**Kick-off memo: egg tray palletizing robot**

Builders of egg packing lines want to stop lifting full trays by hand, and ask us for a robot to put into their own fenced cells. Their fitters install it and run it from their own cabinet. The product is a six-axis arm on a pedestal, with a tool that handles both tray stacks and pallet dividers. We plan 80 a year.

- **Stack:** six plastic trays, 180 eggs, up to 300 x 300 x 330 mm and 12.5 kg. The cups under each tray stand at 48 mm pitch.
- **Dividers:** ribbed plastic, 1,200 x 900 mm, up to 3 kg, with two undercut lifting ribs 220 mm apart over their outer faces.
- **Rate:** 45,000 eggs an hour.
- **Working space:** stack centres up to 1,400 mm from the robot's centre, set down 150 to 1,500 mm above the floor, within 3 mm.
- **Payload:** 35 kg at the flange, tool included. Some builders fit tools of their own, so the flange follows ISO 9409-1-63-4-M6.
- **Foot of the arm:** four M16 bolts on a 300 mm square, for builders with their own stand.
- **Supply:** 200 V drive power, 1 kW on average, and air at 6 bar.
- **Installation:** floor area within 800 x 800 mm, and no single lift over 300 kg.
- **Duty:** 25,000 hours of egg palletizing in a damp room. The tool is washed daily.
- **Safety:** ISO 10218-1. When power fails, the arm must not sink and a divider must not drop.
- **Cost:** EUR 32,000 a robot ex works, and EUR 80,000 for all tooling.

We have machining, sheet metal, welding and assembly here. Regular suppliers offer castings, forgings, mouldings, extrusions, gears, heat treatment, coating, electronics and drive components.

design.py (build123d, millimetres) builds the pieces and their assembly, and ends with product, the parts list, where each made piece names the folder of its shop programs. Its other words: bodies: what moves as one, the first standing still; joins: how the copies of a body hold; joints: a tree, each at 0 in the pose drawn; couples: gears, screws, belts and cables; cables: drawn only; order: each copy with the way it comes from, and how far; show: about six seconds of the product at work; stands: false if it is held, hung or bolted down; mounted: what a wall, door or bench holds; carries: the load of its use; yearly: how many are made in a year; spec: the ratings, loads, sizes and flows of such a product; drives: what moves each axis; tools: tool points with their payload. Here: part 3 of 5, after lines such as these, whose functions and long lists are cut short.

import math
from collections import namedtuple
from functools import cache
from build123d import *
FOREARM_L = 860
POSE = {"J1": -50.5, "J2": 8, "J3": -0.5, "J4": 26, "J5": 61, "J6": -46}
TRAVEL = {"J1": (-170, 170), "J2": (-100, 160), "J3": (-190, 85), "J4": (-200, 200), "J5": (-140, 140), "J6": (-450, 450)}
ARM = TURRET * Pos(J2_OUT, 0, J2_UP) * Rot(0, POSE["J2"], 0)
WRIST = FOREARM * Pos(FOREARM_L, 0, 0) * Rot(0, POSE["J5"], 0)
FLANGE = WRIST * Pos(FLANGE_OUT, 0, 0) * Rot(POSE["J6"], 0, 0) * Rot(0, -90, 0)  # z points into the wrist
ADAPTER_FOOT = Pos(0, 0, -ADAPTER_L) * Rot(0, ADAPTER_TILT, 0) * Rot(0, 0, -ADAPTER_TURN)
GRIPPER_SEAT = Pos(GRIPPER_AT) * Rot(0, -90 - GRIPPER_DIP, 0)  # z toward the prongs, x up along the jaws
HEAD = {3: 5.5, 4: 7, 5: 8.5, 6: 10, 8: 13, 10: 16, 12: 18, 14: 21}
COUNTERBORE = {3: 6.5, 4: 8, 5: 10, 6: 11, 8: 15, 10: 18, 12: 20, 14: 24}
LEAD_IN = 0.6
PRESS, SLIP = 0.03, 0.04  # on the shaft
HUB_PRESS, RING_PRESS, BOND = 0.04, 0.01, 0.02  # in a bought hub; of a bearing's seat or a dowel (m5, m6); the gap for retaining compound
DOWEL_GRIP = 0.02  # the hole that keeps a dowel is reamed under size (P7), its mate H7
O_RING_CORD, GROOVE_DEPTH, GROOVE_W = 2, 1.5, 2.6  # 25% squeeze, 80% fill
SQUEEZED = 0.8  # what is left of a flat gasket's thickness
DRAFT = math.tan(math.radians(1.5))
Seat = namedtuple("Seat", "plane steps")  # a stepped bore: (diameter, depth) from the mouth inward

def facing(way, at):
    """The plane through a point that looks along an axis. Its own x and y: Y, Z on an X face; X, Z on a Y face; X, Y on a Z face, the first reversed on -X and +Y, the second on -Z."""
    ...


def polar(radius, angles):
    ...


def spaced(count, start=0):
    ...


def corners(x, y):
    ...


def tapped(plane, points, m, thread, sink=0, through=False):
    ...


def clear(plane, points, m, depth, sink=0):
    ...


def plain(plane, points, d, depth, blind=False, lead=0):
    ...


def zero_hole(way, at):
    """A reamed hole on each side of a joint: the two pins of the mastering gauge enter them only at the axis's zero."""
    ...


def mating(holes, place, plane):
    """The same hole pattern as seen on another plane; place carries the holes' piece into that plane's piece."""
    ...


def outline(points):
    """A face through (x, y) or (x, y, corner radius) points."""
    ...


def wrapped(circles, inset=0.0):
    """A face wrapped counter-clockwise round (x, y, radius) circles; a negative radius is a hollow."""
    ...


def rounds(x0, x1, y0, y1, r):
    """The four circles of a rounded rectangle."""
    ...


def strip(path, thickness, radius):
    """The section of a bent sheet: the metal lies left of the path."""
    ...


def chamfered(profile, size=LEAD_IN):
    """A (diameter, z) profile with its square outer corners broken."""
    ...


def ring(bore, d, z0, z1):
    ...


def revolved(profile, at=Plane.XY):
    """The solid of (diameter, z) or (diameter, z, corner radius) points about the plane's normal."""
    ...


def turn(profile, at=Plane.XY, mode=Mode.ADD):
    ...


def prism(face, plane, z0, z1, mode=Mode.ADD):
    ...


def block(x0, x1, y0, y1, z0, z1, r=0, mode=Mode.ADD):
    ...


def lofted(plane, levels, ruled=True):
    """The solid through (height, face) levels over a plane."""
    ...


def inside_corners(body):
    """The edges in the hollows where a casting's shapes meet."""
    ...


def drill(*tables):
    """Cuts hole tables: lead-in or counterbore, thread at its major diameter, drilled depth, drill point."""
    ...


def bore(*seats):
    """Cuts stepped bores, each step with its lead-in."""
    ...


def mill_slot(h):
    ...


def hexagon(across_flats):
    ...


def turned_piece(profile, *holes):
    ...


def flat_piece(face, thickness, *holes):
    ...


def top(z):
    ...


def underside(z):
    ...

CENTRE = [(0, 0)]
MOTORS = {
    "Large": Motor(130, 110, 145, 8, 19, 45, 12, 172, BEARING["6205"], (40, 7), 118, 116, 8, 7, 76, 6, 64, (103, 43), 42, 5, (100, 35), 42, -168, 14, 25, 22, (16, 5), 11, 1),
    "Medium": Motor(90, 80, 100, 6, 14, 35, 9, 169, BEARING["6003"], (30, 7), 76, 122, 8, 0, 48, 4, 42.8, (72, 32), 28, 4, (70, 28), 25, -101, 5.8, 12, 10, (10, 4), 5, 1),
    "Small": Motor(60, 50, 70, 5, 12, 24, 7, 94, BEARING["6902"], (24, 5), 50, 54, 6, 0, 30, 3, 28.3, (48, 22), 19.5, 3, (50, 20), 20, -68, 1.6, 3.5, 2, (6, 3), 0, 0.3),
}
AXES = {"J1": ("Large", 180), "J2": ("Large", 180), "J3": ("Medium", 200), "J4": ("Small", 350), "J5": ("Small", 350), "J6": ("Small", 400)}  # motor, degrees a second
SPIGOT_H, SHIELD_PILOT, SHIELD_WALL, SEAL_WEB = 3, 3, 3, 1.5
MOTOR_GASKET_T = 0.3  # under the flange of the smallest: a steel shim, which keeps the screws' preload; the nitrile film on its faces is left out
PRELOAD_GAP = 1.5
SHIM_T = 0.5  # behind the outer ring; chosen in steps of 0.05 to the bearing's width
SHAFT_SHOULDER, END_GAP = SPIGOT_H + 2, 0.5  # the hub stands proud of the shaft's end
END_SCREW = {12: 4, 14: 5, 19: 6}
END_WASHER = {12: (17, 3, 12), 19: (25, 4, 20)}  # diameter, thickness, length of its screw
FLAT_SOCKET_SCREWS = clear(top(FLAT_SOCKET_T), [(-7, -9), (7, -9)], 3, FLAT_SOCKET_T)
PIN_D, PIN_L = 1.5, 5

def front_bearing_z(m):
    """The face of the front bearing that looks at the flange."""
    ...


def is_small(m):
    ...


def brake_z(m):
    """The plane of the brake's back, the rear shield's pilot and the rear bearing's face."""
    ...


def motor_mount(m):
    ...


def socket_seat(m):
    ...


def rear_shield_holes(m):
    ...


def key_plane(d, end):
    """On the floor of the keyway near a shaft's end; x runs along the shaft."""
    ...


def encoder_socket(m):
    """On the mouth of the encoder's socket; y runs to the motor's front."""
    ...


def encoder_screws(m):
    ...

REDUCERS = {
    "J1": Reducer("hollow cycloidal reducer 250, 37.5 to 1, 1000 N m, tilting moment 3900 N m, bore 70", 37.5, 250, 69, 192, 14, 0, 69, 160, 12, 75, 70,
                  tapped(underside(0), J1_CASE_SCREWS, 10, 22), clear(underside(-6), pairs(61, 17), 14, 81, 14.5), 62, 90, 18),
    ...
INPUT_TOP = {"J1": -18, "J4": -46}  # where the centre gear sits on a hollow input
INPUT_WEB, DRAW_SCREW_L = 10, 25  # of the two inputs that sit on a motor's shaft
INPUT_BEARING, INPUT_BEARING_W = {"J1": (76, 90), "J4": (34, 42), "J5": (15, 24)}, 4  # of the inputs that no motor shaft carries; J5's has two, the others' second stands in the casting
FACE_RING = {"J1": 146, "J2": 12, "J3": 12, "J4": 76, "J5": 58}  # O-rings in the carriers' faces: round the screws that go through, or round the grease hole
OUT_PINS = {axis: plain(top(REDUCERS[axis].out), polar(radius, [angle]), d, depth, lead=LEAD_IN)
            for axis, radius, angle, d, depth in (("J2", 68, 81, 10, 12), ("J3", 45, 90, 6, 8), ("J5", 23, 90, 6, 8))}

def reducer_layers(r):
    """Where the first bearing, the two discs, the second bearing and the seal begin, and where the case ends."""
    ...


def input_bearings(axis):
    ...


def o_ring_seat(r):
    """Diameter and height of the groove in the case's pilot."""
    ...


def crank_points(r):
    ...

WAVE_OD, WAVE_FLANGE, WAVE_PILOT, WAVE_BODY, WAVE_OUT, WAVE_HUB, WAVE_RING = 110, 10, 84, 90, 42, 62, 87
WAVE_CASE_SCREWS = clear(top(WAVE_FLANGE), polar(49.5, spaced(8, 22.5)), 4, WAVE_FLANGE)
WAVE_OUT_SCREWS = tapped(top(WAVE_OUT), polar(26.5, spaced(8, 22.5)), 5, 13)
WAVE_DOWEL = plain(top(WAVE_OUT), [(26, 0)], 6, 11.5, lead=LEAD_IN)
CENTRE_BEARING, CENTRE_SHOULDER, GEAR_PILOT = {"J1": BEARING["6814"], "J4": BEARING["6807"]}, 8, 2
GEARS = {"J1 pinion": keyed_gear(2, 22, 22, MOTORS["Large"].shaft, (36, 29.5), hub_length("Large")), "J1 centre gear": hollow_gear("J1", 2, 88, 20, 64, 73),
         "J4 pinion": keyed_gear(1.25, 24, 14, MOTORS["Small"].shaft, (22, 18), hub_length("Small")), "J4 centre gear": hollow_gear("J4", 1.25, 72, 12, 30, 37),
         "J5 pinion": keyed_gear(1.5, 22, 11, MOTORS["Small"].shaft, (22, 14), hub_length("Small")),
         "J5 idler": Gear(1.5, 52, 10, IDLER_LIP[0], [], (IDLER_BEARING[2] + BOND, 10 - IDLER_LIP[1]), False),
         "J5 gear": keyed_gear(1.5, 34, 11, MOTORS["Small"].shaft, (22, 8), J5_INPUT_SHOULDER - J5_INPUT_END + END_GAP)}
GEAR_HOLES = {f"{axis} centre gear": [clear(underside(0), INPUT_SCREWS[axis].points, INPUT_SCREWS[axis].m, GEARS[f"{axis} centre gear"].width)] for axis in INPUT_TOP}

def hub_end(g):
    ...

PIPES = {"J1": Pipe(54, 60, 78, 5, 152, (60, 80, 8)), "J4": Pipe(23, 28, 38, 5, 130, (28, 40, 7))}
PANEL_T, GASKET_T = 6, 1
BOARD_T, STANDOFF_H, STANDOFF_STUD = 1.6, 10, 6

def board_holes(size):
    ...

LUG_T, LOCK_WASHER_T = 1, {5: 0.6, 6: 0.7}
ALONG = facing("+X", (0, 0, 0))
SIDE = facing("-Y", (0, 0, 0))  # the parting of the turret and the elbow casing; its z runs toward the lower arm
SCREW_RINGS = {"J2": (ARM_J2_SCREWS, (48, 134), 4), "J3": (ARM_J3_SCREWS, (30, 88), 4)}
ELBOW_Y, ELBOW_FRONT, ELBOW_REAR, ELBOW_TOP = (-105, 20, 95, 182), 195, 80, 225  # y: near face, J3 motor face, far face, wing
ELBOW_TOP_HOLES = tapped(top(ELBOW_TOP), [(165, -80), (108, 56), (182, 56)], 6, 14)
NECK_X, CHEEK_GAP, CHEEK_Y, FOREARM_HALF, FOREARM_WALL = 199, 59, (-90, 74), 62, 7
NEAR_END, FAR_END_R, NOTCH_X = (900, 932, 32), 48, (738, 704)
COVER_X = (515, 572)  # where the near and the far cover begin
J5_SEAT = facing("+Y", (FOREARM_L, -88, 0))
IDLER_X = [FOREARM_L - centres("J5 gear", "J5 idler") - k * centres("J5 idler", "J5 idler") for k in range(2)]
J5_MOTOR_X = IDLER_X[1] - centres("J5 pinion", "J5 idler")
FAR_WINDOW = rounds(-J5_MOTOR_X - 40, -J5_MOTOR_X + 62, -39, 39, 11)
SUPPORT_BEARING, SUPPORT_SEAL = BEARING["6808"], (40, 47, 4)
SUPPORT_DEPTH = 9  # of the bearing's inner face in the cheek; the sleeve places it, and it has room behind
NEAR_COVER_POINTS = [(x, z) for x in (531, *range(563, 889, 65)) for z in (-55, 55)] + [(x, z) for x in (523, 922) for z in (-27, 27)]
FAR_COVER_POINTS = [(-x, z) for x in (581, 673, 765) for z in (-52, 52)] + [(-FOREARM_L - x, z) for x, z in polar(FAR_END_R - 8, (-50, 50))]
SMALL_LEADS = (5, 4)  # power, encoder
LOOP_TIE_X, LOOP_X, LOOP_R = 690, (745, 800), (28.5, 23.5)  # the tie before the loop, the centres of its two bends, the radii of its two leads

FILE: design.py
# Each cover lies on its face: z = 0 is the joint, z runs outward.
Cover = namedtuple("Cover", "rim field room rim_h height roof screws")
FIELD_SLOPE = 30
COVERS = {
    "near": Cover([(COVER_X[0] + 16, -51.5, 10), (896, -51.5, 10), (921, -28, 10), (921, 28, 10), (896, 51.5, 10), (COVER_X[0] + 16, 51.5, 10), (COVER_X[0] + 9, 28, 10), (COVER_X[0] + 9, -28, 10)],
                  [(566, -32, 16), (884, -32, 16), (899, -18, 16), (899, 18, 16), (884, 32, 16), (566, 32, 16), (548, 12, 16), (548, -12, 16)],
                  [(FOREARM_L, 0, 29), (IDLER_X[0], 0, 42), (IDLER_X[1], 0, 42), (J5_MOTOR_X, 0, 29), (IDLER_X[1], 0, 42), (IDLER_X[0], 0, 42)], 10, 20.5, 4, clear(top(10), NEAR_COVER_POINTS, 5, 10, 4.5)),
    "far": Cover([(-FOREARM_L, 0, FAR_END_R - 1), (-765, -49, 10), (-COVER_X[1] - 10, -49, 10), (-COVER_X[1] - 10, 49, 10), (-765, 49, 10)],
                 [(-FOREARM_L, 0, 34), (-LOOP_X[1], 0, 44), (-610, -24, 20), (-610, 24, 20), (-LOOP_X[1], 0, 44)],
                 [(-FOREARM_L, 0, 25), (-LOOP_X[1], 0, 35), (-616, -21, 14), (-616, 21, 14), (-LOOP_X[1], 0, 35)], 8, 20, 3, clear(top(8), FAR_COVER_POINTS, 4, 8, 4)),
}
PLUG_X, PLUG_Z, CHANNEL_H = (655, 862), 35.5, 7  # the grease ports of J5; a channel joins each pair to the gear room
COVER_PLUGS = tapped(top(COVERS["near"].height), [(x, z) for x in PLUG_X for z in (-PLUG_Z, PLUG_Z)], 6, COVERS["near"].height - CHANNEL_H, through=True)
GREASE_CHANNELS = [[(x, -PLUG_Z, 5), (x, PLUG_Z, 5)] for x in PLUG_X]


def make_forearm_cover(side):
    c = COVERS[side]
    with BuildPart() as cover:
        prism(wrapped(c.rim), Plane.XY, 0, c.rim_h)
        add(lofted(Plane.XY, [(c.rim_h, wrapped(c.field)), (c.height, wrapped(c.field, (c.height - c.rim_h) * math.tan(math.radians(FIELD_SLOPE))))]))
        prism(wrapped(c.room), Plane.XY, 0, c.height - c.roof, Mode.SUBTRACT)
        drill(c.screws)
        if side == "near":
            for channel in GREASE_CHANNELS:
                prism(wrapped(channel), Plane.XY, 0, CHANNEL_H, Mode.SUBTRACT)
            drill(COVER_PLUGS)
    return cover.part


def make_cover_gasket(side):
    c = COVERS[side]
    with BuildPart() as gasket:
        prism(wrapped(c.rim), Plane.XY, 0, GASKET_T)
        for opening in [c.room] + [FAR_WINDOW] * (side == "far"):
            prism(wrapped(opening), Plane.XY, 0, GASKET_T, Mode.SUBTRACT)
        drill(clear(top(GASKET_T), c.screws.points, c.screws.m, GASKET_T))
    return gasket.part


def make_sealing_washer():
    return turned_piece(ring(6.7, 11, 0, 1))


# ================================================================ wrist
WRIST_D, WRIST_X, WRIST_BOSS_D, WRIST_BOSS_Y, WRIST_ROOM_D, WRIST_FLAT = 112, (-45, 48), 82, 57, 86, -32
J6_MOTOR_X, CAP_END, CAP_LIP = 32, -105, (92, 6)
J6_SEAT, J6_MOTOR_SEAT = ALONG.offset(WRIST_X[1]), ALONG.offset(J6_MOTOR_X)
WRIST_BACK = facing("-X", (WRIST_X[0], 0, 0))
# Seats and screw holes of the drives
WRIST_J6_SEAT = Seat(J6_SEAT, [(WAVE_PILOT, 4.5), (MOTORS["Small"].spigot, WRIST_X[1] - J6_MOTOR_X)])
WRIST_CAP_SEAT = Seat(WRIST_BACK, [(CAP_LIP[0], CAP_LIP[1] + 0.5)])
WRIST_J5_SEAT = Seat(facing("-Y", (0, -WRIST_BOSS_Y, 0)), [(REDUCERS["J5"].hub, 11)])
# The cable sleeve takes its bearing on the bench, and is then pressed home on a ledge, so that no fitting force passes the balls
SLEEVE_Y, SLEEVE_LEDGE_D = CHEEK_Y[1] - SUPPORT_DEPTH + SUPPORT_BEARING[3] - 28, 35
WRIST_SLEEVE_SEAT = Seat(facing("+Y", (0, WRIST_BOSS_Y, 0)), [(SUPPORT_BEARING[1] - 0.05, WRIST_BOSS_Y - SLEEVE_Y), (SLEEVE_LEDGE_D, 20)])
WRIST_J5_HOLES = tapped(WRIST_J5_SEAT.plane.offset(-11), mating(REDUCERS["J5"].out_holes, Pos(-FOREARM_L, 0, 0) * J5_SEAT.location, WRIST_J5_SEAT.plane), REDUCERS["J5"].out_holes.m, 16, through=True)
WRIST_J5_SLOT = plain(WRIST_J5_HOLES.plane, mating(OUT_PINS["J5"], Pos(-FOREARM_L, 0, 0) * J5_SEAT.location, WRIST_J5_SEAT.plane), OUT_PINS["J5"].d, OUT_PINS["J5"].depth + 1, lead=LEAD_IN)
WRIST_J6_HOLES = tapped(J6_SEAT, WAVE_CASE_SCREWS.points, 4, 12)
WRIST_MOTOR_HOLES = tapped(J6_SEAT.offset(-4.5), motor_mount(MOTORS["Small"]).points, 5, 11.5, through=True)
WRIST_CAP_HOLES = tapped(WRIST_BACK, polar(50.5, spaced(4, 45)), 4, 10)
WRIST_ZEROS = [zero_hole("+Z", (0, 0, WRIST_D / 2 + 0.5)), zero_hole("-Z", (30, 0, -WRIST_D / 2))]


@cache
def wrist_body():
    with BuildPart() as body:
        turn([(0, WRIST_X[0]), (WRIST_D + 2 * WRIST_X[0] * DRAFT + 1, WRIST_X[0]), (WRIST_D + 1, 0), (WRIST_D - 2 * WRIST_X[1] * DRAFT + 1, WRIST_X[1]), (0, WRIST_X[1])], ALONG)
        turn(ring(0, WRIST_BOSS_D, -WRIST_BOSS_Y, WRIST_BOSS_Y), SIDE)
        fillet(inside_corners(body.part), 4)
    return body.part


def wrist_pocket():
    """The room of the J6 motor, seen from the cap; its flat leaves a wall for the J5 screws."""
    r, flat = WRIST_ROOM_D / 2, -WRIST_FLAT
    with BuildSketch() as pocket:
        Circle(r)
        with Locations((flat + 20, 0)):
            Rectangle(40, 100, mode=Mode.SUBTRACT)
        fillet(pocket.vertices().group_by(Axis.X)[-1], 10.5)
    return pocket.sketch.face()


def make_wrist_housing():
    with BuildPart() as housing:
        add(wrist_body())
        prism(wrist_pocket(), WRIST_BACK, WRIST_X[0] - J6_MOTOR_X, 0, Mode.SUBTRACT)
        bore(WRIST_J6_SEAT, WRIST_CAP_SEAT, WRIST_J5_SEAT, WRIST_SLEEVE_SEAT)
        drill(WRIST_J5_HOLES, WRIST_J6_HOLES, WRIST_MOTOR_HOLES, WRIST_CAP_HOLES, *WRIST_ZEROS)
        mill_slot(WRIST_J5_SLOT)
    return housing.part


CAP_L = WRIST_X[0] - CAP_END
CAP_PROFILE = [(WRIST_ROOM_D, -CAP_LIP[1]), (CAP_LIP[0] - SLIP - 1, -CAP_LIP[1]), (CAP_LIP[0] - SLIP, 0.5 - CAP_LIP[1]), (CAP_LIP[0] - SLIP, 0), (WRIST_D, 0), (WRIST_D, CAP_L, 4), (0, CAP_L), (0, CAP_L - 4), (WRIST_ROOM_D, CAP_L - 4)]
CAP_GROOVE = (CAP_LIP[0] - 2 * GROOVE_DEPTH, -1.5 - GROOVE_W, -1.5)  # of the O-ring on the lip: diameter, from, to
CAP_SCREWS = clear(top(CAP_L), WRIST_CAP_HOLES.points, 4, CAP_L, CAP_L - 32)
INSERT_D, INSERT_Z, INSERT_LEADS = 32, (8, 18), (-3, 3)  # the slit rubber insert that grips J6's leads in the sleeve, and where they pass it
SLEEVE_PROFILE = chamfered([(INSERT_D - 3, 0), (SUPPORT_BEARING[1] + RING_PRESS, 0), (SUPPORT_BEARING[1] + RING_PRESS, 28), (44, 28), (44, 30.5),  # its inner end stands free for the claws of a puller
                            (INSERT_D, 30.5), (INSERT_D, INSERT_Z[0]), (INSERT_D - 3, INSERT_Z[0])])
FLANGE_D, FLANGE_T = 80, 12  # ISO 9409-1-63-4-M6
FLANGE_PILOT = (40, 6)
FLANGE_PROFILE = chamfered([(0, FLANGE_PILOT[1]), (FLANGE_PILOT[0], FLANGE_PILOT[1]), (FLANGE_PILOT[0], 0), (FLANGE_D, 0), (FLANGE_D, FLANGE_T), (WAVE_HUB, FLANGE_T), (WAVE_HUB, FLANGE_T - 2), (0, FLANGE_T - 2)])
FLANGE_SCREWS = clear(underside(0), WAVE_OUT_SCREWS.points, WAVE_OUT_SCREWS.m, FLANGE_T - 2, 5.5)
FLANGE_SLOT = plain(top(FLANGE_T - 2), mating(WAVE_DOWEL, FLANGE.inverse() * WRIST * Rot(POSE["J6"], 0, 0) * J6_SEAT.location, top(0)), WAVE_DOWEL.d, 5, lead=LEAD_IN)
FLANGE_THREADS = tapped(underside(0), polar(31.5, spaced(4, 45)), 6, FLANGE_T, through=True)
FLANGE_DOWEL = plain(underside(0), [(31.5, 0)], 6, 8, blind=True)  # the dowel is shut in at both ends
FLANGE_ZERO = zero_hole("-X", (-FLANGE_D / 2, 0, FLANGE_T / 2))


def make_wrist_cap():
    with BuildPart() as cap:
        turn(CAP_PROFILE)
        turn(ring(CAP_GROOVE[0], WRIST_D, *CAP_GROOVE[1:]), mode=Mode.SUBTRACT)
        drill(CAP_SCREWS)
    return cap.part


def make_cable_sleeve():
    return turned_piece(SLEEVE_PROFILE)


def make_sleeve_insert():
    z0, z1 = INSERT_Z
    return turned_piece(chamfered(ring(0, INSERT_D + 0.6, z0, z1), 1), *[plain(top(z1), [(0, y)], d, z1 - z0, lead=LEAD_IN) for y, d in zip(INSERT_LEADS, SMALL_LEADS)])


def make_tool_flange():
    with BuildPart() as flange:
        turn(FLANGE_PROFILE)
        drill(FLANGE_SCREWS, FLANGE_THREADS, FLANGE_DOWEL, FLANGE_ZERO)
        mill_slot(FLANGE_SLOT)
    return flange.part


# ================================================================ valve box and conduit rail, on the elbow
SHELF_T, SHELF_R, SHELF_X, SHELF_Y, SHELF_Z = 4, 4, (20, 150, 188), (-99, 35), 273
SKIRT_X = (125, 178)
BOX_X, BOX_Y, BOX_H, BOX_LID, BOX_WALL = (20, 178), (-99, 25), 87, 13, 3
BOX_FLOOR = SHELF_Z + BOX_WALL
TOOL_BOARD_AT, TOOL_BOARD = (75, -60), (80, 52)
VALVE_AT, VALVE = (85, -14), (96, 20, 38)
AIR_X, AIR_Z, VALVE_FITTING_L = 67, 304, 8
VALVE_PORTS = [facing(way, (AIR_X + x, VALVE_AT[1] + s * VALVE[1] / 2, AIR_Z)) for way, s, x in (("-Y", -1, 0), ("+Y", 1, -6), ("+Y", 1, 6))]  # supply, and the two lines to the gripper
VALVE_SCREWS = clear(top(BOX_FLOOR + VALVE[2]), [(VALVE_AT[0] + x, VALVE_AT[1]) for x in (-40, 6)], 4, VALVE[2])
TOOL_BOARD_POINTS = [(TOOL_BOARD_AT[0] + x, TOOL_BOARD_AT[1] + y) for x, y in board_holes(TOOL_BOARD).points]
SHELF_THREADS = [tapped(top(SHELF_Z), points, m, SHELF_T, through=True) for points, m in ((TOOL_BOARD_POINTS, 3), (VALVE_SCREWS.points, 4))]
LID_POINTS = [(sum(BOX_X) / 2 + x, sum(BOX_Y) / 2 + y) for x, y in corners((BOX_X[1] - BOX_X[0]) / 2 - 7, (BOX_Y[1] - BOX_Y[0]) / 2 - 7)]
LID_THREADS = tapped(top(SHELF_Z + BOX_H - BOX_LID), LID_POINTS, 4, 12)
LID_SCREWS = clear(top(SHELF_Z + BOX_H), LID_POINTS, 4, BOX_LID, 5)
GLANDS = [facing("+X", (BOX_X[1], -62, 305)), facing("+X", (BOX_X[1], -26, 328)), facing("-X", (BOX_X[0], -72, 308)), facing("+Y", (140, BOX_Y[1], 331)), facing("+Y", (AIR_X, BOX_Y[1], AIR_Z))]
GLAND_D, GLAND_H, SILENCER_D = 20, 27, 12
SILENCER_SEAT = facing("-X", (BOX_X[0], -22, 295))  # lets the valve's exhaust out of the box
RAIL_X, RAIL_Y, RAIL_LOW, RAIL_TOP, RAIL_KNEE = (96, 728), (SHELF_Y[1], 69), 277, 312, 360
CLAMP_X, CLAMP_Y, CLAMP_H, CONDUIT_D = (255, 460, 665), 56, 40, 42
CONDUIT_Z = RAIL_TOP + CLAMP_H
WELD_NUT = (14, 6.5)  # DIN 929 M8


def make_box_shelf():
    path = [(SHELF_X[1], ELBOW_TOP), (SHELF_X[2], ELBOW_TOP), (SHELF_X[2], SHELF_Z), (SHELF_X[0], SHELF_Z)]
    skirt = [(SHELF_Y[0], SHELF_Z), (SHELF_Y[0] - SHELF_T - SHELF_R - 1, SHELF_Z), (SHELF_Y[0] - SHELF_T - SHELF_R - 1, ELBOW_TOP + 5)]
    with BuildPart() as shelf:
        prism(strip(path, SHELF_T, SHELF_R), SIDE, -SHELF_Y[1], -SHELF_Y[0])
        prism(strip(skirt, SHELF_T, SHELF_R), ALONG, *SKIRT_X)
        drill(clear(top(ELBOW_TOP + SHELF_T), ELBOW_TOP_HOLES.points[:1], 6, SHELF_T), plain(top(SHELF_Z), ELBOW_TOP_HOLES.points[:1], 12, SHELF_T), *SHELF_THREADS)
    return shelf.part


def make_conduit_rail():
    """A channel where it stands on the elbow, an angle over the forearm."""
    heel = ELBOW_TOP + 13
    web = [(RAIL_X[0], ELBOW_TOP), (ELBOW_FRONT, ELBOW_TOP), (ELBOW_FRONT, heel, 3), (ELBOW_FRONT + 45, heel), (RAIL_KNEE, RAIL_LOW), (RAIL_X[1], RAIL_LOW, 6), (RAIL_X[1], RAIL_TOP), (RAIL_X[0], RAIL_TOP)]
    with BuildPart() as rail:
        prism(strip([(RAIL_Y[1], RAIL_TOP), (RAIL_Y[0], RAIL_TOP), (RAIL_Y[0], ELBOW_TOP), (RAIL_Y[1], ELBOW_TOP)], SHELF_T, SHELF_R), ALONG, *RAIL_X)
        prism(outline(web), SIDE, -RAIL_Y[1], -RAIL_Y[0], Mode.INTERSECT)
        drill(clear(top(RAIL_TOP), [(x, CLAMP_Y) for x in CLAMP_X], 8, SHELF_T), plain(top(RAIL_TOP), ELBOW_TOP_HOLES.points[1:], 11, SHELF_T),
              clear(top(ELBOW_TOP + SHELF_T), ELBOW_TOP_HOLES.points[1:], 6, SHELF_T))
    return rail.part


def make_pipe_clamp():
    """Stands on z = 0, with its M8 stud pointing down; drawn tight on the conduit."""
    z, d = CLAMP_H, CONDUIT_D
    with BuildPart() as clamp:
        turn(ring(d, d + 5, -10, 10), facing("+X", (0, 0, z)))
        turn([(0, -14), (8, -14), (8, 0), (13, 0), (13, z - d / 2 - 1), (0, z - d / 2 - 1)])
        for side in (-1, 1):
            block(-9, 9, *sorted((side * (d / 2 + 1), side * (d / 2 + 16))), z - 3, z + 3)
            turn([(0, z - 12), (5, z - 12), (5, z + 3), (9, z + 3), (8, z + 6), (0, z + 6)], Plane((0, side * (d / 2 + 10), 0)))
    return clamp.part


def make_weld_nut():
    return flat_piece(hexagon(WELD_NUT[0]), WELD_NUT[1], plain(top(WELD_NUT[1]), CENTRE, 8, WELD_NUT[1]))


def box_shell(z0, z1, floor):
    block(*BOX_X, *BOX_Y, z0, z1, 5)
    block(BOX_X[0] + BOX_WALL, BOX_X[1] - BOX_WALL, BOX_Y[0] + BOX_WALL, BOX_Y[1] - BOX_WALL, z0 + BOX_WALL * floor, z1 - BOX_WALL * (not floor), 2, Mode.SUBTRACT)
    for x, y in LID_POINTS:
        turn(ring(0, 12, z0, z1), Plane((x, y, 0)))


def make_valve_box():
    with BuildPart() as box:
        box_shell(SHELF_Z, SHELF_Z + BOX_H - BOX_LID, True)
        drill(LID_THREADS, *[clear(top(BOX_FLOOR), h.points, h.m, BOX_WALL) for h in SHELF_THREADS], *[plain(p, CENTRE, GLAND_D, BOX_WALL) for p in GLANDS],
              plain(SILENCER_SEAT, CENTRE, SILENCER_D, BOX_WALL))
    return box.part


def make_box_lid():
    with BuildPart() as lid:
        box_shell(SHELF_Z + BOX_H - BOX_LID, SHELF_Z + BOX_H, False)
        drill(LID_SCREWS)
    return lid.part


def make_gland():
    with BuildPart() as gland:
        turn(chamfered(ring(0, GLAND_D, -8, 1)))
        prism(hexagon(25), Plane.XY, 0, 6.5)
        turn([(0, 4), (24, 4), (24, GLAND_H, 5), (0, GLAND_H)])
        drill(plain(top(GLAND_H), CENTRE, 13, GLAND_H + 8))
    return gland.part


def make_silencer():
    with BuildPart() as silencer:
        turn([(7, -7), (SILENCER_D, -7), (SILENCER_D, 9, 2), (0, 9), (0, -1), (7, -1)])
        prism(hexagon(15), Plane.XY, 0, 3.5)
    return silencer.part


def make_valve():
    (x, y), (length, width, height) = VALVE_AT, VALVE
    with BuildPart() as valve:
        block(x - length / 2, x + 14, y - width / 2, y + width / 2, BOX_FLOOR, BOX_FLOOR + height, 2)
        block(x + 14, x + length / 2, y - width / 2 + 1, y + width / 2 - 1, BOX_FLOOR + 2, BOX_FLOOR + height - 4, 3)
        for plane, tube in zip(VALVE_PORTS, (8, 6, 6)):
            turn(chamfered(ring(tube, tube + 5, -1, VALVE_FITTING_L)), plane)
        drill(VALVE_SCREWS)
    return valve.part


# ================================================================ tool
ADAPTER_W, ADAPTER_GRIP = 78, 12  # the wedge between flange and frame
ADAPTER_FACE = Plane(ADAPTER_FOOT * Rot(180, 0, 0))
FOOT_POINTS = [(x, y) for x in (8, -20) for y in (-13, 13)]  # a straight key reaches the front pair through the tine bar, the rear pair through the notch of the gripper's plate
DECK_DOWEL_POINTS = [(14, 26), (-14, -26)]
ADAPTER_THREADS = tapped(ADAPTER_FACE, [(x, -y) for x, y in FOOT_POINTS], 8, 16)
ADAPTER_FOOT_DOWELS = plain(ADAPTER_FACE, [(x, -y) for x, y in DECK_DOWEL_POINTS], 6 - DOWEL_GRIP, 10, blind=True)
ADAPTER_DEPTH = 58
ADAPTER_SCREWS = clear(underside(-ADAPTER_DEPTH), FLANGE_THREADS.points, 6, ADAPTER_DEPTH, ADAPTER_DEPTH - ADAPTER_GRIP)
ADAPTER_DOWEL = plain(top(0), FLANGE_DOWEL.points, FLANGE_DOWEL.d - DOWEL_GRIP, 9, blind=True)
ADAPTER_PILOT = chamfered(ring(0, FLANGE_PILOT[0] - SLIP, -1, 4))
FRAME_X, FRAME_T, FRAME_HALF, FRAME_H, FRAME_LIP = 26, 3, 153, 342, 18
FRAME_WINDOWS = [(y, -60 - 100 * k) for y in (-100, 100) for k in range(3)]
WINDOW_D = 82
LIP_HOLES = [plain(facing(way, (FRAME_X + 12, s * FRAME_HALF, 0)), [(0, -57), (0, -168)], 4, FRAME_T) for way, s in (("-Y", -1), ("+Y", 1))]
DECK_T, DECK_HALF, RIB_T, RIB_Y = 6, 50, 4, 41
DECK_DOWELS = plain(top(DECK_T), DECK_DOWEL_POINTS, round(ADAPTER_FOOT_DOWELS.d), DECK_T)
END_CLAMP_AT, END_CLAMP_SLOPE = (-28, -18), 45  # holds the conduit's end on the near rib
LEAD_TIE_AT, LEAD_TIE_X, LEAD_D = (-14, -140), 7.5, 6  # holds the sensors' leads there
LEAD_LOOP, LEAD_BAND = [(LEAD_TIE_X - 0.5, 0), (LEAD_TIE_X - 0.5, RIB_T + LEAD_D, 3)], (2.5, 1)
SLOPE_Z, SLOPE_X = -70, (-112, 92)  # the gripper's plate, along the gripper's own axes
TINE_Y, TINE_Z, TINE_D, TINE_L = 96, -330, 12, 310  # in two channels under the stack
BAR_X, BAR_Z = (FRAME_X - 36, FRAME_X), (-FRAME_H, -302)
END_PLATE_Y, END_PLATE_T = (70, FRAME_HALF), 4
BAR_BACK = facing("-X", (BAR_X[0], 0, 0))
BAR_POCKET, BAR_POCKET_DEPTH = rounds(-END_PLATE_Y[0] + 4, END_PLATE_Y[0] - 4, sum(BAR_Z) / 2 - 8, sum(BAR_Z) / 2 + 8, 6.5), 20
BAR_THREADS = tapped(BAR_BACK, [(s * y, z) for s in (-1, 1) for y in (120, 140) for z in (-331, -313)], 5, 12)
BAR_BORES = clear(BAR_BACK, [(s * TINE_Y, TINE_Z) for s in (-1, 1)], 10, BAR_X[1] - BAR_X[0])._replace(d=10.2)
TINE_SEAT = 22  # so deep each tine sits in the bar at its full size
BAR_SEATS = [Seat(facing("+X", (BAR_X[1], y, z)), [(TINE_D, TINE_SEAT)]) for y, z in BAR_BORES.points]
BAR_KEY_HOLES = plain(top(BAR_Z[1]), [(x, y) for x, y in FOOT_POINTS if x > BAR_X[0]], COUNTERBORE[8], BAR_Z[1] - BAR_Z[0])
SENSOR_TOE = 8  # the bar's ends are sawn at this angle, so that each sensor's beam meets the stack's side 90 beyond the frame
BAR_ENDS = {s: Pos(sum(BAR_X) / 2, s * FRAME_HALF) * Rot(0, 0, -s * SENSOR_TOE) * Pos(-sum(BAR_X) / 2, 0) for s in (-1, 1)}
BAR_END_THREADS = [tapped(Plane(BAR_ENDS[s] * facing(way, (0, 0, 0)).location), [(-s * x, -322) for x in (0, 14)], 4, 9) for way, s in (("-Y", -1), ("+Y", 1))]
TINE_SHANK = FRAME_T + BAR_X[1] - BAR_X[0] + END_PLATE_T
TINE_PROFILE = [(0, -TINE_SHANK - 11), (8, -TINE_SHANK - 11), (10, -TINE_SHANK - 10), (10, -FRAME_T - TINE_SEAT), (TINE_D - SLIP, -FRAME_T - TINE_SEAT), (TINE_D - SLIP, 0), (TINE_D, 1),
                (TINE_D, TINE_L - 30), (4, TINE_L), (0, TINE_L)]
SENSOR_PLATE = [(-92, -338, 14), (FRAME_X - 2, -338, 3), (FRAME_X - 2, -288, 3), (-92, -288, 14)]
SENSOR_AT, SENSOR = (-32, -312), (32, 22, 12)
SENSOR_SCREWS = clear(top(SHELF_T + SENSOR[2]), [(SENSOR_AT[0] + x, SENSOR_AT[1] + 6) for x in (-11, 11)], 3, SENSOR[2])
SENSOR_THREADS = tapped(top(SHELF_T), SENSOR_SCREWS.points, 3, SHELF_T, through=True)
GRIPPER_BODY, GRIPPER_H = (90, 92), 60  # along the jaws, across them; the closing springs lie over the pistons
GRIPPER_SCREWS = clear(top(SLOPE_Z + GRIPPER_H), corners(12, 28), 6, GRIPPER_H, 26)
GRIPPER_PORTS, FITTING_L = [facing("+X", (GRIPPER_BODY[0] / 2, y, SLOPE_Z + 26)) for y in (-12, 12)], 19
SLOPE_THREADS = tapped(top(SLOPE_Z), GRIPPER_SCREWS.points, 6, DECK_T, through=True)
FINGER_Y, FINGER_T, FINGER_HALF, FINGER_Z, ROD_D, ROD_X = 58, 10, 62, (-66, -14), 12, (36, -22)
SPRING_ROD = (30, 47)  # the rod that each jaw's closing spring draws inward: place along the jaws, height over the plate; the spring round it is left out
JAW_TRAVEL = (GRIPPER_BODY[1] / 2 - FINGER_Y, 15)
JAW_T, JAW_ROOT, JAW_KNEE, JAW_PRONG = 3, (45, 0), (121, 48), 76
JAW_LIP = 16  # the prongs' tips are bent inward, and hook under the ribs of a divider
BLOCK_X, BLOCK_T = 45, 30
FINGER_THREADS = tapped(facing("+Y", (0, FINGER_Y + FINGER_T, 0)), [(s * BLOCK_X, z) for s in (-1, 1) for z in (-44, -24)], 6, FINGER_T, through=True)
JAW_WAY = (Vector(0, *JAW_KNEE) - Vector(0, *JAW_ROOT)).normalized()
JAW_ROOT_L = (Vector(JAW_KNEE) - Vector(JAW_ROOT)).length
JAW_PLANE = Plane((0, *JAW_ROOT), (1, 0, 0), Vector(1, 0, 0).cross(JAW_WAY))  # on the back of the jaw's root; y runs to the knee
JAW_SCREWS = clear(JAW_PLANE.offset(JAW_T), [(s * BLOCK_X, y) for s in (-1, 1) for y in (36, 62)], 5, JAW_T)


def make_tool_adapter():
    with BuildPart() as adapter:
        block(-ADAPTER_W / 2, ADAPTER_W / 2, -ADAPTER_W / 2, ADAPTER_W / 2, -ADAPTER_DEPTH, 0, 4)
        split(bisect_by=ADAPTER_FACE, keep=Keep.BOTTOM)
        turn(ADAPTER_PILOT)
        drill(ADAPTER_SCREWS, ADAPTER_THREADS, ADAPTER_DOWEL, ADAPTER_FOOT_DOWELS)
    return adapter.part


def make_back_frame(drilled=True):
    path = [(FRAME_X + FRAME_LIP, FRAME_HALF), (FRAME_X, FRAME_HALF), (FRAME_X, -FRAME_HALF), (FRAME_X + FRAME_LIP, -FRAME_HALF)]
    front = ALONG.offset(FRAME_X + FRAME_T)
    with BuildPart() as frame:
        prism(strip(path, FRAME_T, FRAME_T), Plane.XY, -FRAME_H, 0)
        drill(plain(front, FRAME_WINDOWS, WINDOW_D, FRAME_T), plain(front, [(0, z) for _, z in FRAME_WINDOWS[:3]], 60, FRAME_T), plain(front, [(s * TINE_Y, TINE_Z) for s in (-1, 1)], TINE_D + 0.6, FRAME_T), *LIP_HOLES * drilled)
    return frame.part


def slope_point(x):
    """A point on the back of the gripper's plate, as the tool's x and z."""
    p = (GRIPPER_SEAT * Pos(x, 0, SLOPE_Z - DECK_T)).position
    return p.X, p.Z


def make_frame_deck():
    return flat_piece(outline([(-92, -DECK_HALF, 4), (FRAME_X, -DECK_HALF), (FRAME_X, DECK_HALF), (-92, DECK_HALF, 4)]), DECK_T, clear(top(DECK_T), FOOT_POINTS, 8, DECK_T), DECK_DOWELS)


def make_frame_rib():
    (x0, z0), (x1, z1) = slope_point(SLOPE_X[0]), slope_point(SLOPE_X[1])
    corner = x1 + (x1 - x0) * (-DECK_T - z1) / (z1 - z0)
    with BuildPart() as rib:
        prism(outline([(FRAME_X, -DECK_T), (corner, -DECK_T), (x0, z0), (x0, BAR_Z[1] + 30), (BAR_X[0], BAR_Z[1]), (FRAME_X, BAR_Z[1])]), Plane.XY, 0, RIB_T)
        drill(plain(top(RIB_T), [(-8, -100), (-52, -36), (-4, -44)], 34, RIB_T), plain(top(RIB_T), [(5, -170), (6, -238)], 24, RIB_T),
              clear(top(RIB_T), [END_CLAMP_AT], 8, RIB_T), plain(top(RIB_T), [(LEAD_TIE_AT[0] + s * LEAD_TIE_X, LEAD_TIE_AT[1]) for s in (-1, 1)], 4, RIB_T))
    return rib.part


def make_gripper_plate():
    with BuildPart() as plate:
        block(*SLOPE_X, -DECK_HALF, DECK_HALF, SLOPE_Z - DECK_T, SLOPE_Z, 4)
        block(SLOPE_X[0] - 20, -66, -24, 24, SLOPE_Z - DECK_T, SLOPE_Z, 12, Mode.SUBTRACT)
        drill(SLOPE_THREADS, plain(top(SLOPE_Z), [(66, 0)], 36, DECK_T))
    return plate.part


def make_tine_bar():
    with BuildPart() as bar:
        block(*BAR_X, -FRAME_HALF - 5, FRAME_HALF + 5, *BAR_Z)
        for holes in BAR_END_THREADS:
            split(bisect_by=holes.plane, keep=Keep.BOTTOM)
        prism(wrapped(BAR_POCKET), BAR_BACK, -BAR_POCKET_DEPTH, 0, Mode.SUBTRACT)
        bore(*BAR_SEATS)
        drill(BAR_THREADS, BAR_BORES, BAR_KEY_HOLES, *BAR_END_THREADS)
    return bar.part


def end_plate_screws():
    return clear(top(END_PLATE_T), [p for p in BAR_THREADS.points if p[0] > 0], 5, END_PLATE_T)


def make_bar_end_plate():
    return flat_piece(wrapped(rounds(*END_PLATE_Y, *BAR_Z, 3)), END_PLATE_T, end_plate_screws(), clear(top(END_PLATE_T), [(TINE_Y, TINE_Z)], 10, END_PLATE_T))


def make_tine():
    return turned_piece(TINE_PROFILE)


def make_sensor_plate():
    with BuildPart() as plate:
        with BuildSketch():
            add(outline(SENSOR_PLATE))
            with Locations((-70, -313)):
                SlotOverall(34, 22, rotation=90, mode=Mode.SUBTRACT)
        extrude(amount=SHELF_T)
        drill(clear(top(SHELF_T), BAR_END_THREADS[0].points, 4, SHELF_T), SENSOR_THREADS)
    return plate.part


def make_sensor():
    (x, z), (length, height, thickness) = SENSOR_AT, SENSOR
    with BuildPart() as sensor:
        block(x - length / 2, x + length / 2, z - height / 2, z + height / 2, SHELF_T, SHELF_T + thickness, 2)
        turn(chamfered(ring(0, 10, length / 2 - 1, length / 2 + 26)), facing("-X", (x, z - 3, SHELF_T + thickness / 2)))
        drill(SENSOR_SCREWS)
    return sensor.part


def rod_points(side):
    return [(side * x, SLOPE_Z + 24) for x in ROD_X] + [(side * SPRING_ROD[0], SLOPE_Z + SPRING_ROD[1])]


def make_gripper_body():
    with BuildPart() as body:
        block(-GRIPPER_BODY[0] / 2, GRIPPER_BODY[0] / 2, -GRIPPER_BODY[1] / 2, GRIPPER_BODY[1] / 2, SLOPE_Z, SLOPE_Z + GRIPPER_H, 3)
        for plane in GRIPPER_PORTS:
            turn(chamfered(ring(6, 12, -1, FITTING_L)), plane)
        drill(plain(facing("+Y", (0, GRIPPER_BODY[1] / 2, 0)), rod_points(1) + rod_points(-1), ROD_D, GRIPPER_BODY[1]), GRIPPER_SCREWS)
    return body.part


def make_gripper_finger():
    face = FINGER_THREADS.plane
    with BuildPart() as finger:
        prism(wrapped(rounds(-FINGER_HALF, FINGER_HALF, *FINGER_Z, 4)), face, -FINGER_T, 0)
        for x, z in rod_points(1):
            turn(ring(0, ROD_D - 0.06, -FINGER_T - 85, -1), facing("+Y", face.from_local_coords((x, z))))
        drill(FINGER_THREADS)
    return finger.part


def jaw_block_outline():
    """Seen along the jaws: y across, z toward the prongs."""
    y0 = FINGER_Y + FINGER_T
    on_jaw = [(y, JAW_ROOT[1] + (y - JAW_ROOT[0]) * JAW_WAY.Z / JAW_WAY.Y) for y in (y0, 108)]
    return [(y0, -54, 1), (y0 + 22, -54, 4), (112, -8, 6), (112, on_jaw[1][1] - 6, 2), (*on_jaw[1], 1), (*on_jaw[0], 1)]


BLOCK_SCREWS = clear(facing("+Y", (0, 112, 0)), [(0, z) for _, z in FINGER_THREADS.points[:2]], 6, 112 - FINGER_Y - FINGER_T, 112 - FINGER_Y - FINGER_T - 12)
BLOCK_THREADS = tapped(JAW_PLANE, [(0, y) for _, y in JAW_SCREWS.points[:2]], 5, 15)


def make_jaw_block():
    with BuildPart() as piece:
        prism(outline(jaw_block_outline()), ALONG, -BLOCK_T / 2, BLOCK_T / 2)
        drill(BLOCK_SCREWS, BLOCK_THREADS)
    return piece.part

def make_jaw():
    prong = facing("+Y", (0, JAW_KNEE[0], JAW_KNEE[1]))
    tip, neck, deep = JAW_KNEE[1] + JAW_PRONG, JAW_PRONG - 8, -JAW_LIP - 1
    flank = [(75, 3), (75, 9, 3), (126, 46, 8), (126, neck - 6, 4), (120, neck), (120, 80), (140, 80), (140, 3)]
    notch = [(78, 80), (78, neck), (71, neck - 6, 3), (69, 46, 12), (31, 46, 12), (29, neck - 6, 3), (24, neck), (24, 80)]
    waist = [(54, -1), (54, 34, 30), (75, JAW_ROOT_L - 14, 6), (75, JAW_ROOT_L + 5)]
    with BuildPart() as jaw:
        prism(strip([JAW_ROOT, JAW_KNEE, (JAW_KNEE[0], tip), (JAW_KNEE[0] - JAW_LIP, tip)], JAW_T, JAW_T), ALONG, -126, 126)
        for s in (-1, 1):
            prism(outline([(s * x, *rest) for x, *rest in waist + [(140, JAW_ROOT_L + 5), (140, -1)]]), JAW_PLANE, -1, JAW_T + 3, Mode.SUBTRACT)
            for cut in (flank, notch):
                prism(outline([(s * x, *rest) for x, *rest in cut]), prong, deep, 1, Mode.SUBTRACT)
            prism(wrapped([(s * 70, 27, 11), (s * 99, 49, 11)]), prong, -JAW_T - 1, 1, Mode.SUBTRACT)
        prism(wrapped([(-20, 26, 10), (20, 26, 10)]), prong, -JAW_T - 1, 1, Mode.SUBTRACT)
        drill(plain(JAW_PLANE.offset(JAW_T), [(0, 44)], 56, JAW_T), JAW_SCREWS)
    return jaw.part


# ================================================================ the load: six trays of thirty eggs
TRAY_W, TRAY_DECK, TRAY_PITCH, EGG_PITCH, TRAYS = 296, 2, 46, 48, 6
EGG_D, EGG_L, EGG_Z = 43, 55, -16.05
CUP_H = 23  # the cups stand 5 below the frame, so that the fork comes free of a stack that is set down
EGG_POINTS = [((i - 2) * EGG_PITCH, (j - 2.5) * EGG_PITCH) for i in range(5) for j in range(6)]
STACK_AT = (FRAME_X + FRAME_T + TRAY_W / 2, 0, TINE_Z + TINE_D / 2)


def make_egg_tray():
    post_h = TRAY_PITCH - CUP_H
    cup = revolved([(0, -CUP_H), (17, -CUP_H), (40, 0), (42, TRAY_DECK), (40, TRAY_DECK), (15.5, 1.5 - CUP_H), (0, 1.5 - CUP_H)])
    edge = [((i - 2.5) * EGG_PITCH, s * 3 * EGG_PITCH) for i in range(6) for s in (-1, 1)]
    with BuildPart() as post:
        add(lofted(Plane.XY, [(z, outline(polar(r, spaced(4)))) for z, r in ((1, 18), (post_h, 9))]))
        prism(outline([(-7, 4), (7, 4), (2.5, post_h - 6), (-2.5, post_h - 6)]), SIDE, -30, 30, Mode.SUBTRACT)
    with BuildPart() as tray:
        block(-TRAY_W, TRAY_W, -TRAY_W, TRAY_W, 0, TRAY_DECK)
        drill(plain(top(TRAY_DECK), EGG_POINTS, 39.5, TRAY_DECK))
        add([cup.moved(Pos(x, y)) for x, y in EGG_POINTS] + [post.part.moved(Pos(y, x)) for x, y in EGG_POINTS] + [post.part.moved(Pos(x, y)) for x, y in edge])
        block(-TRAY_W / 2, TRAY_W / 2, -TRAY_W / 2, TRAY_W / 2, -CUP_H, post_h, 12, Mode.INTERSECT)
    return tray.part


def make_egg():
    with BuildPart() as egg:
        with BuildSketch(Plane.XZ):
            with BuildLine():
                Spline((0, 0), (EGG_D / 2, 0.57 * EGG_L), (0, EGG_L), tangents=((1, 0), (0, 1), (-1, 0)), tangent_scalars=(1.1, 1.1, 1.25))
                Line((0, EGG_L), (0, 0))
            make_face()
        revolve(axis=Axis.Z)
    return egg.part


# ================================================================ standard parts
def make_cap_screw(m, length):
    with BuildPart() as screw:
        tip = min(0.6, 0.12 * m)
        turn([(0, -length), (m - 2 * tip, -length), (m, tip - length), (m, 0), (HEAD[m], 0), (HEAD[m], 0.9 * m), (HEAD[m] - 0.2 * m, m), (0, m)])
        prism(hexagon(SOCKET_KEY[m]), Plane.XY, 0.45 * m, m, Mode.SUBTRACT)
    return screw.part


def make_button_screw(m, length):
    with BuildPart() as screw:
        d, height = BUTTON[m]
        turn([(0, -length), (m - 1.2, -length), (m, 0.6 - length), (m, 0), (d, 0), (d, 0.4), (0.8 * d, height, m / 4), (0, height)])
        prism(hexagon(m - 2), Plane.XY, 0.8, height, Mode.SUBTRACT)
    return screw.part


def make_hexagon_bolt(m, length):
    with BuildPart() as bolt:
        turn([(0, -length), (m - 1.2, -length), (m, 0.6 - length), (m, 0), (0, 0)])
        prism(hexagon(NUT[m][0]), Plane.XY, 0, BOLT_HEAD[m])
    return bolt.part


def make_nut(m):
    return flat_piece(hexagon(NUT[m][0]), NUT[m][1], plain(top(NUT[m][1]), CENTRE, m, NUT[m][1]))


def make_washer(m):
    return turned_piece(ring(*WASHER[m][:2], 0, WASHER[m][2]))


def make_dowel(d):
    return turned_piece(chamfered(ring(0, d + RING_PRESS, 0, DOWEL_L[d]), d / 10))


SOCKET_KEY = {3: 2.5, 4: 3, 5: 4, 6: 5, 8: 6, 10: 8, 12: 10, 14: 12}
BUTTON = {5: (9.5, 2.75), 6: (10.5, 3.3)}
NUT, BOLT_HEAD = {8: (13, 6.8), 10: (16, 8.4), 16: (24, 14.8)}, {8: 5.3, 16: 10}
WASHER = {6: (6.4, 12, 1.6), 16: (17, 30, 3)}
DOWEL_L = {6: 16, 10: 24}

# ================================================================ where each copy stands, and the order of assembly
PLACES, BODIES, JOINS, JOINTS, COUPLES, DRIVES, GROUPS = {}, {"base": []}, [], [], [], [], []
X, Y, Z = Vector(1, 0, 0), Vector(0, 1, 0), Vector(0, 0, 1)
WORLD, FLIP = Location(), Rot(180, 0, 0)


def spot(place, point=(0, 0, 0)):
    return [round(v, 3) for v in (place * Pos(point)).position]


def way(place, direction=Z):
    return [round(v, 6) for v in (place * Pos(direction)).position - place.position]


def put(name, body, *places):
    """Adds copies of a piece to a body, and gives their names."""
    names = [f"{name}-{len(PLACES.get(name, [])) + k + 1}" for k in range(len(places))]
    PLACES.setdefault(name, []).extend(places)
    BODIES.setdefault(body, []).extend(names)
    return names


def step(names, place=WORLD, direction=Z, travel=0):
    return {"put": names, "from": way(place, direction), "travel": travel} if travel else {"put": names}


def threaded_in(names, place, *moves):
    return {"put": names, "path": [way(place, Vector(move)) for move in moves]}


def fit(name, body, place, direction=Z, travel=0):
    return step(put(name, body, place), place, direction, travel)


def on_holes(frame, holes, lift=0):
    return [frame * holes.plane.location * Pos(x, y, lift - holes.sink) for x, y in holes.points]


def fit_all(name, body, places, travel, direction=Z):
    return step(put(name, body, *places), places[0], direction, travel)


def screws(length, body, frame, holes, kind="Screw", lift=0):
    return fit_all(f"{kind} M{holes.m}x{length}", body, on_holes(frame, holes, lift), length + holes.sink + 2)


def join(kind, *pairs):
    JOINS.extend([a, b, kind] for a, b in pairs)


def last(name):
    return f"{name}-{len(PLACES[name])}"


def aside(name, *steps):
    """What is built on the bench, and then goes in as one."""
    GROUPS.append({"group": name, "steps": list(steps)})
    return [f"@{name}"]


def hinge(name, on, moves, place, direction=Z):
    limits = {"range": [end - POSE[name] for end in TRAVEL[name]]} if name in POSE else {}
    JOINTS.append({"name": name, "type": "hinge", "on": on, "moves": moves, "at": spot(place), "axis": way(place, direction), **limits})


def meshed(name, place, other, other_place):
    """Turns a gear's place so that its teeth fall into the gaps of the other's."""
    there, back = (other_place.inverse() * place).position, (place.inverse() * other_place).position
    sense = Vector(way(place)).dot(Vector(way(other_place)))
    phase = math.atan2(there.Y, there.X) * GEARS[other].teeth / math.tau
    return Rot(0, 0, math.degrees(math.atan2(back.Y, back.X)) - (0.5 - sense * phase) % 1 * 360 / GEARS[name].teeth)


def spur(follows, gear, drive, driver):
    """Couples two hinges by the gear copies on them."""
    teeth = lambda copy: GEARS[copy.rpartition("-")[0]].teeth
    axis = lambda name: Vector(next(j["axis"] for j in JOINTS if j["name"] == name))
    COUPLES.append({"follows": follows, "drive": drive, "ratio": -round(axis(follows).dot(axis(drive))) * teeth(driver) / teeth(gear), "between": [gear, driver]})


def ball_bearing(name, outer_body, inner_body, place, direction, travel):
    return step(put(f"{name} outer ring", outer_body, place) + put(f"{name} inner ring", inner_body, place), place, direction, travel)


def o_ring(d, body, place, direction=Z, travel=20):
    return fit(f"O-ring {d:g}x{O_RING_CORD}", body, place, direction, travel)


def ties(body, *places, kind="Cable tie"):
    return {"put": put(kind, body, *places), "in_place": "tied"}


def dowels(body, frame, holes, piece):
    """Pressed to the floor of their holes in the piece."""
    pins = fit_all(f"Dowel {round(holes.d)}", body, on_holes(frame, holes, -holes.depth), holes.depth + 8)
    join("press", *[(pin, last(piece)) for pin in pins["put"]])
    return pins


def end_washer(d, body, place):
    """Washer and screw that draw a hub onto a shaft of this diameter; place lies on the hub's outer face."""
    _, thickness, length = END_WASHER[d]
    return [fit(f"End washer {d}", body, place, Z, 30), fit(f"Screw M{END_SCREW[d]}x{length}", body, place * Pos(0, 0, thickness), Z, 40)]


EFFICIENCY = 0.8
LIMITS = {"J1": (980, 2450), "J2": (1800, 3300), "J3": (700, 1250), "J4": (120, 290), "J5": (122, 244), "J6": (63, 137)}  # each reducer's rated torque, and what it bears in speeding up
TIE_L, BRAKE_SCREW_L, MOUNT_L = ({"Large": a, "Medium": b, "Small": c} for a, b, c in ((200, 190, 110), (30, 25, 20), (25, 20, 16)))
MOTOR_AT = {}


def keyed_hub(axis, name, turned=WORLD):
    """Slides a pinion or the wave generator onto its motor's shaft, and screws it tight."""
    m, rotor, shaft_at = MOTORS[AXES[axis][0]], f"{axis} rotor", MOTOR_AT[axis] * turned
    hub = -hub_end(GEARS[name]) if name in GEARS else 0
    return [fit(name, rotor, shaft_at * Pos(0, 0, SHAFT_SHOULDER + hub), Z, 50), *end_washer(m.shaft, rotor, shaft_at * Pos(0, 0, m.reach + END_GAP))]


def motor(axis, body, seat, ratio, turned=WORLD, pinion=None, reducer_at=None):
    """Builds a servo motor on the bench, with its pinion or its reducer's input gear, and gives the steps that mount it."""
    size, rotor = AXES[axis][0], f"{axis} rotor"
    at = MOTOR_AT[axis] = seat * Pos(0, 0, -MOTOR_GASKET_T * (size == "Small"))
    m, shaft_at, bearing, part = MOTORS[size], at * turned, f"Bearing {MOTORS[size].bearing[0]}", lambda name: f"{size} {name}"
    front, rear, long = at * Pos(0, 0, front_bearing_z(m) - m.bearing[3]), at * Pos(0, 0, brake_z(m) - m.bearing[3]), m.housing + 110
    shaft = aside(f"{axis} shaft", fit(part("motor shaft"), rotor, shaft_at), fit(part("rotor"), rotor, shaft_at, -Z, long), ball_bearing(bearing, body, rotor, front, Z, 90),
                  step(put(part("brake"), body, at) + put(part("brake disc"), rotor, shaft_at), at, -Z, 90), ball_bearing(bearing, body, rotor, rear, -Z, 50),
                  fit(part("bearing shim"), body, rear * Pos(0, 0, -SHIM_T), -Z, 30), fit(part("rear shield"), body, at, -Z, 50), screws(BRAKE_SCREW_L[size], body, at, rear_shield_holes(m)[1]))
    join("glue", (last(part("rotor")), last(part("motor shaft"))))
    join("press", *[(inner_ring, last(part("motor shaft"))) for inner_ring in BODIES[rotor] if inner_ring.startswith(bearing)])
    stator = aside(f"{axis} stator", fit(part("motor housing"), body, at), fit(part("stator"), body, at, Z, long), fit(part("lead guard"), body, at, -Z, 70))
    join("glue", *[(last(part(name)), last(part("motor housing"))) for name in ("stator", "lead guard")])
    socket = at * socket_seat(m).location
    steps = [fit(part("front shield"), body, at), fit(part("wave washer"), body, at * Pos(0, 0, front_bearing_z(m) + PRELOAD_GAP), -Z, 30),
             step(stator, at, -Z, 30), step(shaft, at, -Z, long), screws(TIE_L[size], body, at, rear_shield_holes(m)[0], "Tie screw"),
             step(put(part("encoder cap"), body, at) + put(part("encoder board"), body, at) + put(part("encoder disc"), rotor, shaft_at), at, -Z, 30), screws(12, body, at, encoder_screws(m)),
             *([fit("Flat motor socket", body, socket, Z, 20), screws(8, body, socket, FLAT_SOCKET_SCREWS)] if is_small(m) else [fit("Motor socket M16", body, socket, Z, 20)]),
             fit(part("shaft seal"), body, at * Pos(0, 0, SPIGOT_H - m.seal[1]), Z, m.reach + 10), fit(f"Key {m.shaft}", rotor, shaft_at * key_plane(m.shaft, m.reach).location, Z, 20)]
    join("press", *[(last(name), last(part("motor shaft"))) for name in (part("brake disc"), f"Key {m.shaft}")], (last(part("shaft seal")), last(part("front shield"))))
    join("glue", (last(part("encoder disc")), last(part("motor shaft"))))
    steps.append(fit("Motor gasket", body, at, Z, m.reach + 5) if size == "Small" else
                 o_ring(m.spigot - 2 * O_RING_CORD, body, at * Pos(0, 0, SPIGOT_H + GROOVE_DEPTH / 2)))
    if pinion:
        steps += keyed_hub(axis, pinion, turned)
    if reducer_at:
        steps += [fit(f"{axis} reducer input", rotor, reducer_at, Z, 50), fit(f"Screw M{END_SCREW[m.shaft]}x{DRAW_SCREW_L}", rotor, at * Pos(0, 0, m.reach + END_GAP + INPUT_WEB), Z, 110)]
    hinge(rotor, body, rotor, at)
    rated = math.floor(min(m.torque * ratio * EFFICIENCY, LIMITS[axis][0]))
    DRIVES.append({"joint": axis, "by": [last(part("stator")), last(part("rotor"))], "rated": rated, "peak": LIMITS[axis][1], "speed": AXES[axis][1], "brake": True})
    return [step(aside(f"{axis} motor", *steps), at, -Z, long), screws(MOUNT_L[size], body, at, motor_mount(m))]


def motor_plugs(axis, body):
    """Plugs in a mounted motor. A small one's two plugs come from its rear, and go on sideways."""
    m, at = MOTORS[AXES[axis][0]], MOTOR_AT[axis]
    power, encoder = at * socket_seat(m).location, at * encoder_socket(m).location
    if not is_small(m):
        return [fit("Angled motor plug", body, power, Z, 30)]
    steps = [threaded_in(put(name, body, place), place, (0, 0, PIN_L + 2), (0, -90, 0)) for name, place in (("Flat motor plug", power), ("Encoder plug", encoder))]
    if axis != "J6":
        steps.append(ties(body, at, kind="Motor tie"))
        join("tie", (last("Motor tie"), last("Small motor housing")))
    return steps


def reducer(axis, case_body, case_at, out_body, out_at, input_body):
    """Puts a cycloidal reducer's parts on their three bodies, and gives it as a group with its O-rings. An input without a bearing of its own goes in on its motor, a hollow one on its centre gear."""
    r, z = REDUCERS[axis], reducer_layers(REDUCERS[axis])
    parts = (put(f"{axis} reducer case", case_body, case_at) + put(f"{axis} main bearing", case_body, case_at * Pos(0, 0, z[0]), case_at * Pos(0, 0, z[3])) + put(f"{axis} reducer seal", case_body, case_at)
             + put(f"{axis} reducer carrier", out_body, out_at) + put(f"{axis} cycloidal disc", out_body, out_at * Pos(0, 0, z[1]), out_at * Pos(0, 0, z[2]))
             + put(f"{axis} crankshaft", out_body, *[out_at * Pos(x, y) for x, y in crank_points(r)])
             + (put(f"{axis} reducer input", input_body, case_at) if axis in INPUT_BEARING and axis not in INPUT_TOP else [])
             + (put(f"{axis} input bearing", case_body, *[case_at * Pos(0, 0, z0) for z0 in input_bearings(axis)]) if axis in INPUT_BEARING else []))
    COUPLES.append({"follows": input_body, "drive": axis, "ratio": r.ratio, "between": [f"{axis} reducer input-1", f"{axis} reducer carrier-1"], "unit": True})
    return aside(f"{axis} reducer", step(parts), o_ring(o_ring_seat(r)[0], case_body, case_at * Pos(0, 0, o_ring_seat(r)[1]), -Z if r.pilot else Z, 70),
                 o_ring(FACE_RING[axis], out_body, out_at * Pos(0, 0, r.out - GROOVE_DEPTH / 2)), *([dowels(out_body, out_at, OUT_PINS[axis], f"{axis} reducer carrier")] if axis in OUT_PINS else []))


def cable_pipe(axis, body, place):
    return step(aside(f"{axis} pipe", fit(f"{axis} cable pipe", body, place), o_ring(PIPES[axis].collar - 2 * GROOVE_DEPTH, body, place * Pos(0, 0, GROOVE_W / 2), -Z)), place, Z, 30)


def pipe_bush(axis, body):
    mouth = fit(f"{axis} pipe bush", body, PLACES[f"{axis} cable pipe"][0] * Pos(0, 0, PIPES[axis].length), Z, 25)
    join("press", (f"{axis} pipe bush-1", f"{axis} cable pipe-1"))
    return mouth


def grease_plugs(body, frame, *tables):
    return [fit("Grease plug", body, place, Z, 20) for holes in tables for place in on_holes(frame, holes, -0.5)]


def centre_gear(axis, body, on, seat, screw_l):
    """On the bench the gear is screwed to the reducer's input, and its bearing is pressed on over the screws' heads, against an anvil under the input. They then slide into the reducer as one."""
    name, at = f"{axis} centre gear", seat * Pos(0, 0, INPUT_TOP[axis] + GEAR_PILOT - GEARS[f"{axis} centre gear"].width)
    bearing = f"Bearing {CENTRE_BEARING[axis][0]}"
    group = aside(body, fit(f"{axis} reducer input", body, seat), fit(name, body, at, -Z, 30), screws(screw_l, body, at, GEAR_HOLES[name][0]),
                  ball_bearing(bearing, on, body, at * Pos(0, 0, hub_end(GEARS[name])), -Z, 40))
    hinge(body, on, body, at)
    join("press", (last(f"{bearing} inner ring"), last(name)))
    return step(group, at, -Z, 100)


def spur_ratio(axis):
    return GEARS[f"{axis} centre gear" if axis in INPUT_TOP else f"{axis} gear"].teeth / GEARS[f"{axis} pinion"].teeth * REDUCERS[axis].ratio


def gasket(name, body, face):
    """Drawn at its full thickness, in the middle of the gap that it is squeezed to."""
    return fit(name, body, face * Pos(0, 0, -(1 - SQUEEZED) * GASKET_T / 2), Z, 30)


def earth_point(body, place):
    """A lug on bare metal, under a screw of its own."""
    return [fit("Earth lug", body, place, Z, 10), fit("Serrated washer M5", body, place * Pos(0, 0, LUG_T), Z, 10), fit("Screw M5x8", body, place * Pos(0, 0, LUG_T + LOCK_WASHER_T[5]), Z, 10)]


def arm_screws(axis, length):
    """Screws the lower arm to a reducer's carrier, whose dowel has clocked it."""
    holes, _, t = SCREW_RINGS[axis]
    return [fit(f"{axis} screw ring", "lower arm", ARM * holes.plane.location, Z, 90), screws(length, "lower arm", ARM, holes, lift=t)]


def circuit_board(name, size, body, place):
    posts = [place * Pos(x, y) for x, y in board_holes(size).points]
    return [fit_all("Standoff", body, posts, 20), fit(name, body, place * Pos(0, 0, STANDOFF_H), Z, 20), screws(6, body, place * Pos(0, 0, STANDOFF_H), board_holes(size))]
